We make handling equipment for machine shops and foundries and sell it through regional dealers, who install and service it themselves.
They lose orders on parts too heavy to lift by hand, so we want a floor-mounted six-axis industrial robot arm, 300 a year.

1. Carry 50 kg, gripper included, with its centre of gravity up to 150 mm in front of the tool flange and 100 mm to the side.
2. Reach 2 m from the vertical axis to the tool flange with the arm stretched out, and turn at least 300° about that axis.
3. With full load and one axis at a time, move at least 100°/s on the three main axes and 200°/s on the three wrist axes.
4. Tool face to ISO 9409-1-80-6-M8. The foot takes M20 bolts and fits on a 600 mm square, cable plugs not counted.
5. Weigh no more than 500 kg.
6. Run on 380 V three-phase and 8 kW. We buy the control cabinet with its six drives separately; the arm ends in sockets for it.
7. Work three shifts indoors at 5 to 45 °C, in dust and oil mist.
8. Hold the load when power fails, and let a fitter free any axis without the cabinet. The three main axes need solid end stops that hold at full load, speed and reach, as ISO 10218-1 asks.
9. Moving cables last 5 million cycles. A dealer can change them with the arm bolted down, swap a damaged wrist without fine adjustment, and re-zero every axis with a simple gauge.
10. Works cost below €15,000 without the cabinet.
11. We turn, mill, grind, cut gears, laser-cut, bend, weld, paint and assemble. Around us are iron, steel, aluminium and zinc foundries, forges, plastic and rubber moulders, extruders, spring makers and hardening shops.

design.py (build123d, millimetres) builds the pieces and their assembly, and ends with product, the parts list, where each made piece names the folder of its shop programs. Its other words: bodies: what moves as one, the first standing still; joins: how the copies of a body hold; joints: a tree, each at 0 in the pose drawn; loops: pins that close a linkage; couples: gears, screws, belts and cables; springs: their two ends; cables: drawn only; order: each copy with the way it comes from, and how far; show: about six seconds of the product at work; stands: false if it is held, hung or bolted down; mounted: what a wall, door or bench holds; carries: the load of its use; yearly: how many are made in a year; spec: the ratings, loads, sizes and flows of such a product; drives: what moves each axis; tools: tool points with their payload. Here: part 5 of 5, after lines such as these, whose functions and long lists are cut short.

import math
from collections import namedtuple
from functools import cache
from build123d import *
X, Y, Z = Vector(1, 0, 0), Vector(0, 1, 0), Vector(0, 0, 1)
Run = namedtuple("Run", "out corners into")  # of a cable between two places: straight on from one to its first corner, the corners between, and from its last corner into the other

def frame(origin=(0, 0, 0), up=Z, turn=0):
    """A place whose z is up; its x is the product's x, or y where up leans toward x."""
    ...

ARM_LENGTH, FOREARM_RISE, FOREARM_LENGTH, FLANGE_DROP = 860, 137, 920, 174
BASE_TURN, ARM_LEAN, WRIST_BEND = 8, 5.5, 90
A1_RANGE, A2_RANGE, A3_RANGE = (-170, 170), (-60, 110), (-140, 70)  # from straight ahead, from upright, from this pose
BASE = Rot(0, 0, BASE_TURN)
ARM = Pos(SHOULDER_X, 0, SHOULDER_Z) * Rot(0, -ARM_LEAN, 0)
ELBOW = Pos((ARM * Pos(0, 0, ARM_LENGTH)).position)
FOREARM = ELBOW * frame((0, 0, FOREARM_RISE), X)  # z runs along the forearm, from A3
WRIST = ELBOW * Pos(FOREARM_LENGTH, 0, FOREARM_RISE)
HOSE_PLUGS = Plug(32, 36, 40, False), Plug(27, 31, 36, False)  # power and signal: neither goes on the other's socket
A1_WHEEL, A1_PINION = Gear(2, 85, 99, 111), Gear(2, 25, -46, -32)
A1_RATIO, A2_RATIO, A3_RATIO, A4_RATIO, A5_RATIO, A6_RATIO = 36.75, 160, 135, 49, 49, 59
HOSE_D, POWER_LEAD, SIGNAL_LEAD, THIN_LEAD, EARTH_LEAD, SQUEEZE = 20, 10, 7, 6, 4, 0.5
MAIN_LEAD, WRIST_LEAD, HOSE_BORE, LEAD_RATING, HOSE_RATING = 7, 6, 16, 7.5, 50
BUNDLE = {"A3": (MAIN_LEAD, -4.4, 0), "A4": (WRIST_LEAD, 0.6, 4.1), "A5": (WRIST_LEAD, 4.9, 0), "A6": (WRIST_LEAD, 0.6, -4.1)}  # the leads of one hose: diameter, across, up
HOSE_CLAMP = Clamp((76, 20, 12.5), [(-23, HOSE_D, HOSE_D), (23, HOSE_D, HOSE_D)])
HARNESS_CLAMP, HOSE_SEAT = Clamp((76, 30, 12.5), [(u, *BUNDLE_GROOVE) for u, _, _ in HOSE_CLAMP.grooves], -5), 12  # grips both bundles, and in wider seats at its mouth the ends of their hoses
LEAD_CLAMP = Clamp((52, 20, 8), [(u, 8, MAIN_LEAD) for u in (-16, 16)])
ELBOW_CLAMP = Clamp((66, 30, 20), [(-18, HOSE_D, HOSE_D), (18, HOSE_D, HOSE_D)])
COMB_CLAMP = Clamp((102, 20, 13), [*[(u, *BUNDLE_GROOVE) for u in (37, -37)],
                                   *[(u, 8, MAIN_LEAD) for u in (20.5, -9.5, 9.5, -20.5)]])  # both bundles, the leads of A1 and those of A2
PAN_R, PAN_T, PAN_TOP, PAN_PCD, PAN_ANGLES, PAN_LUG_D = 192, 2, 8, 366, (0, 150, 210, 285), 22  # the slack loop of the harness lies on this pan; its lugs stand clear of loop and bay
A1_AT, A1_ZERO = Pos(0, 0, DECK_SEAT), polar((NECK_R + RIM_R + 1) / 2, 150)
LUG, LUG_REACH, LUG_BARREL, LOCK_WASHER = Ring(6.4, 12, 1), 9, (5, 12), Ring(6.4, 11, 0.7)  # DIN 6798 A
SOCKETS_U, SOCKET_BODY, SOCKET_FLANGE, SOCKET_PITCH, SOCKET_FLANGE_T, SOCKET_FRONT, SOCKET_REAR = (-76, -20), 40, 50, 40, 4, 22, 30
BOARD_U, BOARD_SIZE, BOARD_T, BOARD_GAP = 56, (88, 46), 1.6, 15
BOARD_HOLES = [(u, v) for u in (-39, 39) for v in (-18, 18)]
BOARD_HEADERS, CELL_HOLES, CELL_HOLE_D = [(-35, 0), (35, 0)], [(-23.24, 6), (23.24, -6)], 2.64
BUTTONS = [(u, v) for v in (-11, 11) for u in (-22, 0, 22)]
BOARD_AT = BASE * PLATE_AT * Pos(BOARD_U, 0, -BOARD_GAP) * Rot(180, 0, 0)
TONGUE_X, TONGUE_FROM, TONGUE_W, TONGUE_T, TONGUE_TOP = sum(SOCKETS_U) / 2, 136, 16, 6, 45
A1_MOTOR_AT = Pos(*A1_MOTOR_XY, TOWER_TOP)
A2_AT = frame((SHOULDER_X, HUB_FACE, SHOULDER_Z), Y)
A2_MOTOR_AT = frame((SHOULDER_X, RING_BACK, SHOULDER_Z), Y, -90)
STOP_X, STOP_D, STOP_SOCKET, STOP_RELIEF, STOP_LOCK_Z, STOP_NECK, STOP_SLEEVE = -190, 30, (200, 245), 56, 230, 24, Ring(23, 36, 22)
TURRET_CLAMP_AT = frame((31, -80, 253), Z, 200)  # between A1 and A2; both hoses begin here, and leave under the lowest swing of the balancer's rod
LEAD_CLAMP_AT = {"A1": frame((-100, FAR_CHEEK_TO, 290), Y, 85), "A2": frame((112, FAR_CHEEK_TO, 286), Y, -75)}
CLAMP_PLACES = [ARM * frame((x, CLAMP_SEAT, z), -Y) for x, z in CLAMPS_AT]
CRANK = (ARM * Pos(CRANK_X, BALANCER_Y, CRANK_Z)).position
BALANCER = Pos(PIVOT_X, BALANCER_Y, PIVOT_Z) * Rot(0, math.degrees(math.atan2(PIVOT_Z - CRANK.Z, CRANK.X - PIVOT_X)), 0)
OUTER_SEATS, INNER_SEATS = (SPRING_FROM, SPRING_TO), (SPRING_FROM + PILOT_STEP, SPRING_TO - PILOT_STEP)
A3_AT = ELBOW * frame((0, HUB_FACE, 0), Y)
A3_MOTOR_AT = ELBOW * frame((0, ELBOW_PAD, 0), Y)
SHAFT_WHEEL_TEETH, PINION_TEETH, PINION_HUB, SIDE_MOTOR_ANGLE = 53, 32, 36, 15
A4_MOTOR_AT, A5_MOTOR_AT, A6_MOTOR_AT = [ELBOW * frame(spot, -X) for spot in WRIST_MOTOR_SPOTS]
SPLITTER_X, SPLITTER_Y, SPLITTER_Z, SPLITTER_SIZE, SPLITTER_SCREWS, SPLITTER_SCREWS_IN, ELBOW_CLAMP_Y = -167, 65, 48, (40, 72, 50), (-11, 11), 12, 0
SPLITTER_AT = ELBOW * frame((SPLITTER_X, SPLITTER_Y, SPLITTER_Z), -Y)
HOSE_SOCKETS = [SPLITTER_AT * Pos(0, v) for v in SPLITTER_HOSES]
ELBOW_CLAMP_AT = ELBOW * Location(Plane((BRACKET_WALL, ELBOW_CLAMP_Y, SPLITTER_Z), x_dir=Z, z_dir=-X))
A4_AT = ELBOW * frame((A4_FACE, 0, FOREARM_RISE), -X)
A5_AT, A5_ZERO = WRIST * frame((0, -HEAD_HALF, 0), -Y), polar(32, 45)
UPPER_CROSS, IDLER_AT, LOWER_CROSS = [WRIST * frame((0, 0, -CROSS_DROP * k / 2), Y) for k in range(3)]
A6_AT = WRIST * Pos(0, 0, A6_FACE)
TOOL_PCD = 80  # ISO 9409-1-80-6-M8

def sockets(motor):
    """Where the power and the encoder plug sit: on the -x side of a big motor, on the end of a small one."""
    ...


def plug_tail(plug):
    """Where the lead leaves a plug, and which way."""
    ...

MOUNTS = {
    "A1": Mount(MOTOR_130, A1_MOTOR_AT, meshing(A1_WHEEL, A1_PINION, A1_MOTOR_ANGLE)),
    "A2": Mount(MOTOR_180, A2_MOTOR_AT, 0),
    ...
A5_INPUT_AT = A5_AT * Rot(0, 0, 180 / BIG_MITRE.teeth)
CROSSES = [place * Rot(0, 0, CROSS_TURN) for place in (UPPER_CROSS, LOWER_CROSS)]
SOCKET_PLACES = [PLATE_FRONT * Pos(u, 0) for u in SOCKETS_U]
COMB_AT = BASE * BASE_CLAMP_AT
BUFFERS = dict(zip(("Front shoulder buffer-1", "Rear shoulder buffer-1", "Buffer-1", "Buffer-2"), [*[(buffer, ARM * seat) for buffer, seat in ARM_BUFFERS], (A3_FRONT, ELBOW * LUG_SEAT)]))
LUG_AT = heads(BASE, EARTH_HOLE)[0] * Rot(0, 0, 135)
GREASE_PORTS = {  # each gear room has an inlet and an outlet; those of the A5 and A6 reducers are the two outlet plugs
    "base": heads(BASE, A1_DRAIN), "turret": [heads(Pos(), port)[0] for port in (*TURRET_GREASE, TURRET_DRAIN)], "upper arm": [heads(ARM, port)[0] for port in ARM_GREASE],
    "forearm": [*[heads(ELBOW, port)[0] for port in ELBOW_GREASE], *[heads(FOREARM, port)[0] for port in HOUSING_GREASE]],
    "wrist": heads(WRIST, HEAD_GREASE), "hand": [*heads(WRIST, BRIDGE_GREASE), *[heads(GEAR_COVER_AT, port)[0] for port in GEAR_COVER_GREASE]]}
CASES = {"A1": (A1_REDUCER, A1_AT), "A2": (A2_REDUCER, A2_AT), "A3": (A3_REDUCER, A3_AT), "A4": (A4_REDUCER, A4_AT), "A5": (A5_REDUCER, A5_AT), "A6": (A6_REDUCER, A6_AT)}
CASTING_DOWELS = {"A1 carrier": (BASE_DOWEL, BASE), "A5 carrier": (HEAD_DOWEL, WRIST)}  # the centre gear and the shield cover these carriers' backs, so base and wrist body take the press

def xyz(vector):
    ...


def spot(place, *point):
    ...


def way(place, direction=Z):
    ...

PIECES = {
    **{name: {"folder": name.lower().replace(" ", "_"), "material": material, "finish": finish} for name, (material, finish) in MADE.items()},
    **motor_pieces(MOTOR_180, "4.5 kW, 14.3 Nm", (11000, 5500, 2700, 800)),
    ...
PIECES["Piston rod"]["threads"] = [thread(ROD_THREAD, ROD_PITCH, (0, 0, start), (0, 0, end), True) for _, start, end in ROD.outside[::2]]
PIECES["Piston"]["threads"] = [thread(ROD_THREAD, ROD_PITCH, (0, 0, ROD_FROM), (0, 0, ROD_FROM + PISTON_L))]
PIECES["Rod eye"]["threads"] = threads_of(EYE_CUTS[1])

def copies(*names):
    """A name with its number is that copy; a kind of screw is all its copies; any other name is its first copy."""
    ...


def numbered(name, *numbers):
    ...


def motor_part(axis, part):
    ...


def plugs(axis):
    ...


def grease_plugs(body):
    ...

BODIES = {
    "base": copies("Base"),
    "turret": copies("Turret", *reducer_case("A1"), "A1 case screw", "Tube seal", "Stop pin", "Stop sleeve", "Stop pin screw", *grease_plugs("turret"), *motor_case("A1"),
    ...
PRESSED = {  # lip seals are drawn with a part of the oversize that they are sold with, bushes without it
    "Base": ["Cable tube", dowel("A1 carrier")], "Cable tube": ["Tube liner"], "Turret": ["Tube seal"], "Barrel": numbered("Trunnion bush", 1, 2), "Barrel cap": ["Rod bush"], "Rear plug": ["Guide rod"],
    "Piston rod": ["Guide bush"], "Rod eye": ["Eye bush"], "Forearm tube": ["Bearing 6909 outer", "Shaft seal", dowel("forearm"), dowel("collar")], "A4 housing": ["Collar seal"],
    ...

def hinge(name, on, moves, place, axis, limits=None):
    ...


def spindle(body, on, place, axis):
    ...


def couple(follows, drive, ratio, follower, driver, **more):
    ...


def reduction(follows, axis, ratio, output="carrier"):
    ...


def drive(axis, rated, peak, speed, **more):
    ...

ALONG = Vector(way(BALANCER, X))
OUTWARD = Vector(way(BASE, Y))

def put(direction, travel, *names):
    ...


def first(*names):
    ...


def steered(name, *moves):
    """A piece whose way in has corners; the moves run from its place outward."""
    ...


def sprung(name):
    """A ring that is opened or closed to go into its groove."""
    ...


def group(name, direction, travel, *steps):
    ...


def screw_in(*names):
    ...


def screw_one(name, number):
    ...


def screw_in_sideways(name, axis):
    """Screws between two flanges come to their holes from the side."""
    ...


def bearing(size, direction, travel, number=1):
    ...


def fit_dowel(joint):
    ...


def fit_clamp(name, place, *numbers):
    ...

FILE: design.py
def fit_buffer(number):
    name, (buffer, place) = list(BUFFERS.items())[number - 1]
    return [put(way(place), 20, name), put(way(place), buffer.height + 15, *numbered("Buffer screw", 2 * number - 1, 2 * number))]


def fit_motor(axis, gear, screw):
    place = MOUNTS[axis].place
    back = Vector(way(place))
    steps = group(f"{axis} motor", back, 120, first(*[motor_part(axis, part) for part in ("stator", "rotor", "brake", "encoder")]),
                  put(-back, 50, motor_part(axis, "O-ring")), put(-back, 60, gear), *screw_in(screw))
    return [*steps, *screw_in(f"{axis} motor screw"), *[put(way(place * socket), 12, plug) for plug, socket in zip(plugs(axis), sockets(MOUNTS[axis].motor))]]


def fit_reducer(axis, direction, travel, parts, *more):
    pins = [fit_dowel(joint) for joint in (f"{axis} case", f"{axis} carrier") if joint not in CASTING_DOWELS]
    return group(f"{axis} reducer", direction, travel, first(*[f"{axis} reducer {part}" for part in parts]), put(-direction, 50, f"{axis} O-ring"),
                 put(way(CASES[axis][1], -Z), 25, f"{axis} face O-ring"), *pins, *more)


def fit_cross_shaft(k):
    across = way(CROSSES[k - 1], X)
    return group(f"cross shaft {k}", Y, 70, first(f"Bearing sleeve-{k}"), bearing("6901", -Y, 10, 2 * k - 1), bearing("6901", Y, 10, 2 * k), put(Y, 75, f"Cross shaft-{k}"),
                 put(across, 10, f"A6 key-{2 * k}"), put(-Y, 25, f"A6 mitre gear-{k + 1}"), screw_one("Mitre set screw", k + 1))


def fit_transfer_gear(k):
    return [put(way(CROSSES[k - 1], X), 6, f"A6 key-{2 * k + 1}"), put(Y, 20, f"Transfer gear-{k}"), sprung(f"Circlip 12-{k + 2}")]


def fit_grease_plugs(body):
    return [put(way(place), 15, copy) for copy, place in zip(grease_plugs(body), GREASE_PORTS[body])]


UNIT = ("case", "carrier", "input")
BASE_STEPS = [first("Base"), fit_dowel("A1 carrier"), put(Z, 80, "Cable tube"), *fit_grease_plugs("base")]
TURRET_STEPS = [
    first("Turret"), put(-Z, 60, "Tube seal"), *fit_reducer("A1", -Z, 70, UNIT), *screw_in("A1 case screw"),
    *group("base", -Z, 200, *BASE_STEPS), *screw_in("A1 carrier screw"), put(-Z, 20, "Harness pan"), *screw_in("Pan screw"), steered("Tube liner", Z * 30, Y * 220), *fit_grease_plugs("turret"),
    {"group": "stop pin", "steps": [first("Stop pin"), put(-Z, 30, "Stop sleeve")]}, steered("@stop pin", Z * (STOP_SOCKET[0] - STOP_SOCKET[1] - 2), -X * 70), *screw_in("Stop pin screw"),
    *fit_clamp("Harness clamp", TURRET_CLAMP_AT, 1, 2), put(Z, 10, "Clamp washer-3"), *screw_in("Turret clamp screw"),
    *fit_clamp("Lead clamp", LEAD_CLAMP_AT["A1"], 1, 2, 3, 4), put(Y, 10, *numbered("Clamp washer", 5, 6)), *screw_in("Lead clamp screw"),
]
ARM_STEPS = [first("Upper arm"), *fit_buffer(1), *fit_buffer(2), *fit_buffer(3)]
BALANCER_STEPS = [
    first("Barrel"), put(-Y, 20, "Trunnion bush-1"), put(Y, 20, "Trunnion bush-2"),
    *group("guide", -ALONG, 300, first("Rear plug"), put(-ALONG, 300, "Guide rod")), *screw_in("Rear plug screw"),
    *group("piston", ALONG, 400, first("Piston rod"), put(-ALONG, 20, "Guide bush"), put(-ALONG, 30, "Piston"), screw_one("Rod set screw", 1)),
    put(ALONG, 420, "Outer spring"), put(ALONG, 420, "Inner spring"),
    *group("cap", ALONG, 70, first("Barrel cap"), put(-ALONG, 25, "Rod bush")), *screw_in("Barrel cap screw"),
    *group("eye", ALONG, 30, first("Rod eye"), put(-Y, 35, "Eye bush")), screw_one("Rod set screw", 2),
]
ELBOW_STEPS = [
    first("Elbow housing"), *fit_buffer(4), *fit_reducer("A3", -Y, 90, UNIT[:2]), *screw_in("A3 case screw"),
    *group("bracket", Y, 20, first("Harness bracket"), put(-X, 20, "Harness splitter"), *screw_in("Splitter screw")), *screw_in("Bracket screw"), put(-Y, 12, "Power hose plug", "Signal hose plug"),
    *fit_clamp("Elbow clamp", ELBOW_CLAMP_AT, 1, 2), put(-X, 10, "Clamp washer-7"), *screw_in("Elbow clamp screw"), *fit_motor("A3", "A3 reducer input", "A3 input screw"),
]
FOREARM_STEPS = [
    first("Forearm tube"), put(-X, 40, "Shaft seal"), bearing("6909", -X, 30), sprung("Snap ring 68"), put(X, 510, "A4 shaft"), steered("A4 key-1", Y * 4, -X * 35),
    *group("middle shaft", -X, 630, first("A5 shaft"), put(-X, 10, "Centre seal-1")), put(-X, 40, "Middle seal-1"), put(X, 100, "Middle seal-2"), bearing("6805", -X, 35),
    steered("A5 key-1", Y * 3.2, -X * 25), sprung("Snap ring 37"), put(-X, 50, "A4 wheel"), put(-X, 45, "A5 wheel"),
    fit_dowel("collar"), put(X, 145, "A4 housing"), put(X, 130, "Collar seal"), steered("A4 key-2", Y * 5, X * 115), *screw_in_sideways("Collar screw", FOREARM),
    *fit_reducer("A4", X, 125, UNIT), *screw_in("A4 case screw"), put(X, 10, "Spindle O-ring"), put(Y, 10, "A5 key-2"), put(-X, 90, "Forearm O-ring"), fit_dowel("forearm"),
]
SPINDLE_STEPS = [
    first("A5 spindle"), put(-X, 60, "Centre seal-2"), put(X, 15, "Needle bearing"), bearing("6005", X, 35), put(Y, 10, "A5 key-4"), put(X, 30, "A5 mitre gear-1"), screw_one("Mitre set screw", 5),
    *group("centre shaft", X, 790, first("A6 shaft"), put(Y, 10, "A6 key-1"), put(X, 25, "A6 mitre gear-1"), screw_one("Mitre set screw", 1)),
    sprung("Circlip 12-2"), bearing("6901", -X, 660, 7), sprung("Circlip 12-1"), sprung("Circlip 24"),
]
WRIST_STEPS = [
    first("Wrist body"), put(-X, 25, "Spindle seal"), put(X, 110, "Mesh shim"), *group("spindle", X, 860, *SPINDLE_STEPS), bearing("6807", -X, 640), sprung("Circlip 35"), put(X, 20, "End cap"),
    *fit_grease_plugs("wrist"), *group("tilt housing", -Z, 150, first("Tilt housing"), put(Y, 15, "Idler pin")), fit_dowel("A5 carrier"),
    *fit_reducer("A5", -Y, 80, UNIT, steered("A5 key-3", way(A5_INPUT_AT, X * 3.2), Y * 20), put(Y, 30, "A5 mitre gear-2"), screw_one("Mitre set screw", 6)), *screw_in("A5 carrier screw"),
    put(-Y, 15, "Disc cover O-ring"), put(-Y, 10, "Disc cover"), *screw_in("Disc cover screw"),
    *fit_cross_shaft(1), bearing("6808", Y, 35), put(Y, 25, "Cheek seal"), *fit_cross_shaft(2), *fit_transfer_gear(1), *fit_transfer_gear(2),
    *group("idler", Y, 20, first("Idler gear"), bearing("6901", -Y, 12, 5), bearing("6901", Y, 12, 6)), sprung("Circlip 12-5"), put(Y, 25, "Gear cover"), *screw_in("Gear cover screw"),
    *group("throat", -Z, 10, first("Throat"), fit_dowel("throat"), fit_dowel("seat ring")), *screw_in("Throat screw"), put(-Z, 10, "Seat ring"), *screw_in("Seat ring screw"),
    *fit_reducer("A6", -Z, 70, UNIT, bearing("6202", Z, 45), put(X, 10, "A6 key-6"), put(Z, 20, "A6 mitre gear-4"), screw_one("Mitre set screw", 4)), *screw_in("A6 case screw"),
    put(-Z, 10, "Tool flange"), *screw_in("Tool flange screw"), *fit_grease_plugs("hand"), *screw_in("Outlet plug"),
]
PANEL_STEPS = [
    first("Connector plate"), put(-OUTWARD, 10, "Clamp tongue"), put(OUTWARD, 40, "Power socket", "Signal socket"), *screw_in("Socket screw"),
    *fit_clamp("Comb clamp", COMB_AT, 1, 2), put(Z, 10, "Clamp washer-4"), *screw_in("Base clamp screw"),
]
HATCH_STEPS = [
    first("Board hatch"), put(OUTWARD, 30, *numbered("Release button", *range(1, len(BUTTONS) + 1))), put(-OUTWARD, 25, *numbered("Button nut", *range(1, len(BUTTONS) + 1))),
    put(-OUTWARD, 10, *numbered("Board post", *range(1, len(BOARD_HOLES) + 1))), put(OUTWARD, 10, "Button guard"), *screw_in("Post screw"), put(-OUTWARD, 10, "Brake board"), *screw_in("Board screw"),
]
# Cap screws are class 12.9; those that go into aluminium are tightened as class 8.8. Thread locker also seals the plugs and the wrist motors' through holes;
# the gear cover and both faces of the throat are laid in flange sealant, and the aluminium housings are warmed to take their bearings. The harness is made, clamped and tested
# on its connector plate, and is drawn in plugs first, from the bay through the tube and the arm, before each clamp's second half. Its hoses are made up to lie straight with the forearm raised 35 degrees. None of these is a step here
ORDER = [
    {"group": "turret", "steps": TURRET_STEPS}, first("@turret"), *fit_motor("A1", "A1 pinion", "A1 pinion screw"),
    *fit_reducer("A2", -Y, 50, UNIT[:2]), *screw_in("A2 case screw"), *fit_motor("A2", "A2 reducer input", "A2 input screw"),
    *group("balancer", -ALONG, 450, *BALANCER_STEPS), put(-Y, 50, "Trunnion pin-1"), put(Y, 50, "Trunnion pin-2"), *screw_in("Trunnion screw"),
    *group("arm", -Y, 110, *ARM_STEPS), *screw_in("A2 carrier screw"), *fit_grease_plugs("upper arm"),
    *[steered(half, way(ARM, -Z * 40), -Y * 70) for half in numbered("Hose clamp", 1, 2)], put(-Y, 80, "Shoulder cover"), *screw_in("Shoulder cover screw"),
    put(-Y, 90, "Crank pin"), *screw_in("Crank pin screw"), sprung("Circlip"),
    *group("elbow", Y, 60, *ELBOW_STEPS), *screw_in("A3 outer carrier screw", "A3 inner carrier screw"),
    *[steered(half, way(ARM, Z * 60), -Y * 70) for half in numbered("Hose clamp", 3, 4)], put(-Y, 15, *numbered("Clamp washer", 1, 2)), *screw_in("Clamp screw"),
    put(-Y, 10, *numbered("Pad plate", 1, 2)), *screw_in("Pad screw"),
    *group("forearm", X, 70, *FOREARM_STEPS), *screw_in_sideways("Forearm screw", FOREARM),
    *fit_motor("A6", "A6 coupling", "A6 set screw"), *fit_motor("A4", "A4 pinion", "A4 pinion screw"), *fit_motor("A5", "A5 pinion", "A5 pinion screw"),
    *group("wrist", X, 650, *WRIST_STEPS), *screw_in_sideways("A4 carrier screw", FOREARM), *fit_grease_plugs("forearm"),
    *group("panel", OUTWARD, 100, *PANEL_STEPS), put(OUTWARD, 90, "Earth lug"), put(OUTWARD, 90, "Earth lock washer"), put(OUTWARD, 90, "Earth screw"),
    *group("hatch", OUTWARD, 50, *HATCH_STEPS), *screw_in("Plate screw"),
]

# ---------------------------------------------------------------- harness

# From the comb clamp all twelve leads lie loose in one turn on the pan before they rise into the A1 tube. That leaves over 1 m between clamps, which A1 twists by less than 170 degrees a metre
LOOP_R, LOOP_STRAIGHT, ARC_STEP = 72, 95, 30
LEAD_BEND, FIXED_BEND, SHOULDER_BEND, ELBOW_BEND = 64, 35, 100, 70  # radii: of the leads where A1 flexes them and where they lie still, and of the hoses across A2 and round A3
SOCKET_EXITS = [(-8, -4), (8, -4), (7, -11), (-14, 0), (14, 0), (-7, -11)]  # this and the next three in the order of the comb's grooves
DESCENTS = [*2 * [Run(24, [], 70)], *2 * [Run(36, [], 55), Run(85, [], 23)]]  # from the comb to the pan; the encoder leads cross over the others
IN_TUBE = [(-8.5, -3), (8.5, -3), (-3, 8), (-11, 8), (13, 8), (5, 8)]
TUBE_EXITS = [(66, [(-9, -2, 190)]), (66, [(6, 4, 190)]), (87, []), (76, []), (86, [(13, 17, 200)]), (106, [(3, 17, 200)])]  # back from the turret's clamps: how far to the corner over the tube, and corners in it
SHOULDER_LOOPS = [Run(23, [(48, -241, 230), (186, -320, 274), (181, -216, 440)], 31), Run(19, [(119, -240, 228), (253, -280, 281), (249, -199, 444)], 21)]
ELBOW_LOOPS = [Run(30, [(-34, -232, -6), (-6, -391, -53), (-160, -402, -46), (-167, -174, -9)], 24),  # from A3; with the forearm raised fully they lie round the arm
               Run(47, [(-4, -243, -12), (10, -399, -34), (-136, -407, -25), (-147, -197, -3)], 25)]
WRIST_LEAD_WAYS = {"A4": [[(-161, 46, 122), (-143, -73, 142)], [(-165, 26, 137), (-137, -53, 144)]], "A5": [[(-142, 82, 131)], [(-153, 102, 124)]], "A6": [[(-157, 66, 116)], [(-157, 63, 125)]]}  # from A3
BOARD_LOOPS = [[(10, 158, 33), (-22, 144, 27), (-56, 159, 34)], [(62, 143, 50), (13, 145, 44)]]  # in the bay
EARTH_WAY = [(33, 188, 50), (-42, 167, 29), (-66, 173, 32)]
PLUG_LOOPS = {"A1": [Run(42, [(-150, 90, 320)], 45), Run(44, [(-148, 82, 290)], 50)], "A2": [Run(18, [(240, 122, 186)], 30), Run(25, [(190, 98, 212)], 26)]}  # from the clamp to the plug
ENCODER_CORES = "4 x 2 x 0.2 mm2, screened, 60 V"
LEAD_CORES = {MAIN_LEAD: ("4 x 1.5 + 2 x 0.34 mm2, 600 V", ENCODER_CORES), WRIST_LEAD: ("4 x 0.75 + 2 x 0.34 mm2, 600 V", ENCODER_CORES)}
TURNED_ROUND = Rot(0, 0, 180)


def cable(d, *points, finish="black rubber", **more):
    """Each point is (body, place, point in that place, direction or None); with None the cable follows its neighbours."""
    spots = [Vector(spot(place, *point)) for _, place, point, _ in points]
    ways = [way(place, direction) if direction else xyz(((spots[k + 1] - spots[k]).normalized() + (spots[k] - spots[k - 1]).normalized()).normalized())
            for k, (_, place, _, direction) in enumerate(points)]
    return {"d": d, "finish": finish, **more, "through": [[point[0], xyz(at), toward] for point, at, toward in zip(points, spots, ways)]}


def robot_lead(d, k, *points):
    return cable(d, *points, bought=f"robot lead {LEAD_CORES[d][k]}, rated for R{LEAD_RATING * d:g} in motion")


def free(body, place, points):
    return [(body, place, point, None) for point in points]


def along(body, places):
    """A cable runs along the y of its places."""
    return [(body, place, (0, 0, 0), Y) for place in places]


def groove_ends(place, clamp, k):
    return [place * Pos(clamp.grooves[k][0], clamp.middle + end * clamp.size[1] / 2, clamp.size[2]) for end in (-1, 1)]


def ahead(place, distance):
    return (place * Pos(0, distance)).position


def moved_to(place, point):
    return Pos(point - place.position) * place


def arcs(start, corners, radius):
    """For each corner but the last, the places on the arc that rounds it; the cable is not twisted."""
    bends = [[start]]
    for corner, following in zip(corners, corners[1:]):
        heading, onward = bends[-1][-1].y_axis.direction, following - corner
        angle, normal = heading.get_angle(onward), heading.cross(onward).normalized()
        inward, steps = normal.cross(heading) * radius, math.ceil(angle / ARC_STEP)
        centre = corner - heading * radius * math.tan(math.radians(angle / 2)) + inward
        bends.append([Location(centre, normal, angle * k / steps) * moved_to(bends[-1][-1], -inward) for k in range(steps + 1)])
    return bends[1:]


def laid(start, run, end, radius, place=Pos()):
    """The arcs of a run whose corners are given in place."""
    return arcs(start, [ahead(start, run.out), *[(place * Pos(corner)).position for corner in run.corners], ahead(end, -run.into), end.position], radius)


def slack_loop():
    """Places along the middle between the two bundles, from the first bend on the pan to the foot of the tube: x runs along them, and the leads of A1 and A2 lie on their z side."""
    foot = IN_TUBE[0][1] + LOOP_R
    places = [frame((TONGUE_X, foot - LOOP_STRAIGHT, PAN_TOP + HOSE_BORE / 2), Z, -90)]
    for centre, step, angle, straight in ((Y * (LOOP_R - TONGUE_X / 2), Rot(0, 0, ARC_STEP), 180, LOOP_STRAIGHT), (Y * LOOP_R, Rot(0, 0, ARC_STEP), 180, 0), (Z * LOOP_R, Rot(0, -ARC_STEP, 0), 90, 0)):
        for _ in range(angle // ARC_STEP):
            places.append(places[-1] * Pos(centre) * step * Pos(-centre))
        places += [places[-1] * Pos(straight, 0)] if straight else []
    return places


def from_socket(groove, clamp_entry):
    """From the back of a socket through the comb clamp, down to the slack loop, up the A1 tube and over to a clamp on the turret."""
    across, up = IN_TUBE[groove]
    comb = groove_ends(COMB_AT, COMB_CLAMP, groove)
    socket = moved_to(comb[0], (SOCKET_PLACES[groove % 2] * Pos(*SOCKET_EXITS[groove], -SOCKET_REAR)).position)
    loop = [BASE * place * Pos(0, across, up - IN_TUBE[0][1]) * Rot(0, 0, -90) for place in slack_loop()]
    descent = sum(laid(comb[1], DESCENTS[groove], loop[0], LEAD_BEND), [])
    reach, in_tube = TUBE_EXITS[groove]
    corners = [ahead(clamp_entry, -reach), *map(Vector, in_tube)]
    down = sum(arcs(clamp_entry * TURNED_ROUND, [*corners, corners[-1] - Z], LEAD_BEND), [])
    return [*along("base", [socket, *comb, *descent, *loop]), *along("turret", [place * TURNED_ROUND for place in down[::-1]])]


def into_plug(body, axis, k):
    motor, place, _ = MOUNTS[axis]
    tail, out = plug_tail((motor.power_plug, motor.signal_plug)[k])
    return body, place * sockets(motor)[k], tuple(tail), -out


def hose_way(k):
    """From the mouth of the turret's clamp across A2, through the arm and round A3 to the plug; from one link to the next it hangs free."""
    mouth = groove_ends(TURRET_CLAMP_AT, HARNESS_CLAMP, 1 - k)[1]
    in_arm = [end for place in CLAMP_PLACES for end in groove_ends(place, HOSE_CLAMP, k)]
    to_plug = [*groove_ends(ELBOW_CLAMP_AT, ELBOW_CLAMP, k), HOSE_SOCKETS[k] * Pos(0, 0, HOSE_PLUGS[k].length)]
    shoulder = laid(mouth, SHOULDER_LOOPS[k], in_arm[0], SHOULDER_BEND)
    tunnel = [moved_to(shoulder[-1][-1], end.position) for end in in_arm]
    elbow = laid(tunnel[-1], ELBOW_LOOPS[k], to_plug[0], ELBOW_BEND, ELBOW)
    return [*along("turret", sum(shoulder[:-2], [mouth])[:-1]), *along("upper arm", sum([*shoulder[-2:], tunnel, *elbow[:-1]], [])[1:-1]),
            *along("forearm", [moved_to(elbow[-1][-1], end.position) for end in to_plug])]


def hose(k):
    return cable(HOSE_D, ("turret", groove_ends(TURRET_CLAMP_AT, HARNESS_CLAMP, 1 - k)[1], (0, -HOSE_SEAT, 0), Y), *hose_way(k),
                 bought=f"corrugated PUR conduit {HOSE_D} x {HOSE_BORE}, no cores of its own, rated for R{HOSE_RATING} in motion")


def arm_lead(axis, k):
    """In their hose the four are greased and laid up round each other, one turn in 300; they are drawn side by side"""
    d, across, up = BUNDLE[axis]
    entry = groove_ends(TURRET_CLAMP_AT, HARNESS_CLAMP, 1 - k)[0]
    middle = [*from_socket(k, entry), *along("turret", [entry]), *hose_way(k)]
    return robot_lead(d, k, *[(body, place, (across, 0, up), Y) for body, place, _, _ in middle])


def turret_lead(axis, k):
    clamp = groove_ends(LEAD_CLAMP_AT[axis], LEAD_CLAMP, k)
    _, socket, tail, inward = into_plug("turret", axis, k)
    plug = socket * frame(tail, inward) * Rot(90, 0, 0)
    to_plug = sum(laid(clamp[1], PLUG_LOOPS[axis][k], plug, FIXED_BEND), [])
    return robot_lead(MAIN_LEAD, k, *from_socket(k + (2 if axis == "A1" else 4), clamp[0]), *along("turret", [*clamp, *to_plug, plug]))


def elbow_lead(axis, k):
    if axis == "A3":
        return cable((POWER_LEAD, SIGNAL_LEAD)[k], ("forearm", SPLITTER_AT, (SPLITTER_SIZE[0] / 2, (-26, 0)[k], 12 - SPLITTER_SIZE[2]), X), into_plug("forearm", axis, k))
    start = (6 - 12 * k, SPLITTER_SIZE[1] / 2, {"A4": -8, "A6": -25, "A5": -42}[axis])
    return cable((SIGNAL_LEAD, THIN_LEAD)[k], ("forearm", SPLITTER_AT, start, Y), *free("forearm", ELBOW, WRIST_LEAD_WAYS[axis][k]), into_plug("forearm", axis, k))


def board_lead(k):
    return cable(THIN_LEAD, ("base", BOARD_AT, (*BOARD_HEADERS[k], BOARD_T + 9), Z), *free("base", BASE, BOARD_LOOPS[k]), ("base", SOCKET_PLACES[k], (7, 13, -SOCKET_REAR), Z))


def earth_lead():
    return cable(EARTH_LEAD, ("base", LUG_AT, (LUG_REACH, 0, LUG_BARREL[1]), Z), *free("base", BASE, EARTH_WAY), ("base", SOCKET_PLACES[0], (-4, 15, -SOCKET_REAR), Z), finish="green plastic")


# Supply: the cabinet (380 V three-phase, 8 kVA) is a unit of its own. Its two-channel stop circuit takes the torque off all six drives and drops the brakes.
# Motor rails, 380 V from six drives through the power socket: A1 and A3 7.5 A (22 A peak), A2 11 A (24 A peak) on 1.5 mm2 cores and two poles a phase; A4, A5, A6 2.7 A (6 A peak) on 0.75 mm2.
# Earth: two poles of the power socket, a 4 mm2 lead to the base's own screw, and a core in each power lead to the motor's frame. The cabinet fuses every rail.
# Brake rail, 24 V 5 A from the cabinet's brake outputs through the power socket: two cores in each power lead, 0.9 A to A1, A2, A3 and 0.4 A to A4, A5, A6.
# The brake board lies across these cores by its first lead: a 33 V suppressor for each coil, which lets the brake close at once, and a guarded button that frees one brake from an outside 24 V.
# That comes through a service plug, which takes the cabinet's place on the power socket and also shorts the motor windings.
# Encoder rail, 5 V 1.2 A from the drives through the signal socket: six screened leads with data and the winding thermistor; the board's 3.6 V cell backs them by its second lead.
# Each axis has two leads of its own from the sockets. From the turret's clamp those of A3 to A6 run in the power hose and the signal hose to the splitter behind the elbow, and fixed leads go on from there.
CABLES = [*[hose(k) for k in range(2)], *[turret_lead(axis, k) for axis in ("A1", "A2") for k in range(2)], *[arm_lead(axis, k) for axis in BUNDLE for k in range(2)],
          *[elbow_lead(axis, k) for axis in ("A3", "A4", "A5", "A6") for k in range(2)], *[board_lead(k) for k in range(2)], earth_lead()]

product = {
    "name": "Six-axis industrial robot, 50 kg",
    "yearly": 300,
    "pieces": PIECES,
    "bodies": BODIES,
    "joins": [*[[*copies(part, seat), "press"] for seat, parts in PRESSED.items() for part in parts], [*copies("Clamp tongue", "Connector plate"), "weld"],
              *[[button, "Brake board-1", "solder"] for button in numbered("Release button", *range(1, len(BUTTONS) + 1))]],
    "joints": [
        hinge("A1", "base", "turret", A1_AT, Z, [BASE_TURN + end for end in A1_RANGE]),
        hinge("A2", "turret", "upper arm", A2_AT, Y, [ARM_LEAN + end for end in A2_RANGE]),
        hinge("A3", "upper arm", "forearm", A3_AT, Y, A3_RANGE),
        hinge("A4", "forearm", "wrist", A4_AT, X, (-300, 300)),
        hinge("A5", "wrist", "hand", WRIST, Y, (-WRIST_BEND - 115, 115 - WRIST_BEND)),
        hinge("A6", "hand", "flange", A6_AT, Z, (-360, 360)),
        hinge("balancer", "turret", "balancer", BALANCER, Y, (-25, 25)),
        {"name": "balancer rod", "type": "slide", "on": "balancer", "moves": "balancer rod", "at": xyz(CRANK), "axis": xyz(ALONG), "range": [-12, 193]},
        spindle("A1 centre gear", "turret", A1_AT, Z), spindle("A1 rotor", "turret", A1_MOTOR_AT, Z), spindle("A2 rotor", "turret", A2_MOTOR_AT, Y), spindle("A3 rotor", "forearm", A3_MOTOR_AT, Y),
        spindle("A4 rotor", "forearm", A4_MOTOR_AT, X), spindle("A4 shaft", "forearm", A4_AT, X),
        spindle("A5 rotor", "forearm", A5_MOTOR_AT, X), spindle("A5 shaft", "wrist", WRIST, X), spindle("A5 input", "wrist", A5_AT, Y),
        spindle("A6 shaft", "wrist", WRIST, X), spindle("upper cross shaft", "hand", UPPER_CROSS, Y), spindle("idler", "hand", IDLER_AT, Y),
        spindle("lower cross shaft", "hand", LOWER_CROSS, Y), spindle("A6 input", "hand", A6_AT, Z),
    ],
    "loops": [{"between": ["balancer rod", "upper arm"], "at": xyz(CRANK), "axis": xyz(Y)}],

    "couples": [  # the wrist is a differential: the A5 motor also turns with A4, the A6 motor with A4 and A5; a couple follows one joint only
        reduction("A1 centre gear", "A1", A1_RATIO),
        couple("A1 rotor", "A1 centre gear", -A1_WHEEL.teeth / A1_PINION.teeth, "A1 pinion", "A1 reducer input"),
        reduction("A2 rotor", "A2", A2_RATIO),
        reduction("A3 rotor", "A3", -A3_RATIO),
        reduction("A4 shaft", "A4", -A4_RATIO),
        couple("A4 rotor", "A4 shaft", -SHAFT_WHEEL_TEETH / PINION_TEETH, "A4 pinion", "A4 wheel"),
        reduction("A5 input", "A5", A5_RATIO, "case"),
        couple("A5 shaft", "A5 input", -1, "A5 mitre gear-1", "A5 mitre gear-2"),
        couple("A5 rotor", "A5 shaft", -SHAFT_WHEEL_TEETH / PINION_TEETH, "A5 pinion", "A5 wheel"),
        reduction("A6 input", "A6", -A6_RATIO),
        couple("lower cross shaft", "A6 input", 1, "A6 mitre gear-3", "A6 mitre gear-4"),
        couple("idler", "lower cross shaft", -1, "Idler gear", "Transfer gear-2"),
        couple("upper cross shaft", "idler", -1, "Transfer gear-1", "Idler gear"),
        couple("A6 shaft", "upper cross shaft", 1, "A6 mitre gear-1", "A6 mitre gear-2"),
    ],
    "springs": [{"copy": f"{name} spring-1", "from": ["balancer rod", spot(BALANCER, start, 0, 0)], "to": ["balancer", spot(BALANCER, end, 0, 0)]}
                for name, (start, end) in (("Outer", OUTER_SEATS), ("Inner", INNER_SEATS))],
    # With 50 kg centred 200 off the flange A2 bears 2,330 Nm at most; the balancer brings that down to 1,500 Nm. The controller keeps A2's torque within
    # the A1 bearing's 3,900 Nm in running; only an emergency stop or a hit on an A2 stop goes beyond it. A6 also turns with A5, which "with" can't add
    "drives": [drive("A1", 940, 2800, 100), drive("A2", 1600, 4000, 100), drive("A3", 1000, 2000, 100), drive("A4", 200, 400, 220),
               drive("A5", 195, 400, 220, **{"with": "A4"}), drive("A6", 135, 200, 300, **{"with": "A4"})],
    "tools": [{"on": "Tool flange-1", "at": spot(WRIST, 0, 0, -FLANGE_DROP), "payload_kg": 50}],
    "cables": CABLES,
    "order": ORDER,
    "show": [
        {"move": {"A1": -45, "A2": 40, "A3": -10, "A5": -30, "A6": 45}, "seconds": 1.2},
        {"move": {"A2": 5, "A3": -25, "A5": -60}, "seconds": 0.8},
        {"move": {"A1": 60, "A4": 180, "A5": -150, "A6": -180}, "seconds": 1.6},
        {"move": {"A2": 45, "A3": -20, "A5": -155, "A6": 190}, "seconds": 1.4},
        {"move": {"A1": 0, "A2": 0, "A3": 0, "A4": 0, "A5": 0, "A6": 0}, "seconds": 1.4},
    ],
    "carries": [{"on": ["Tool flange-1"], "newtons": 490}],
    "stands": False,
    "mounted": ["Base-1"],
    "spec": {"grams": 415000, "volts": 380, "watts": 8000, "mates": [["Tool flange-1", f"PCD {TOOL_PCD}"]]},
}
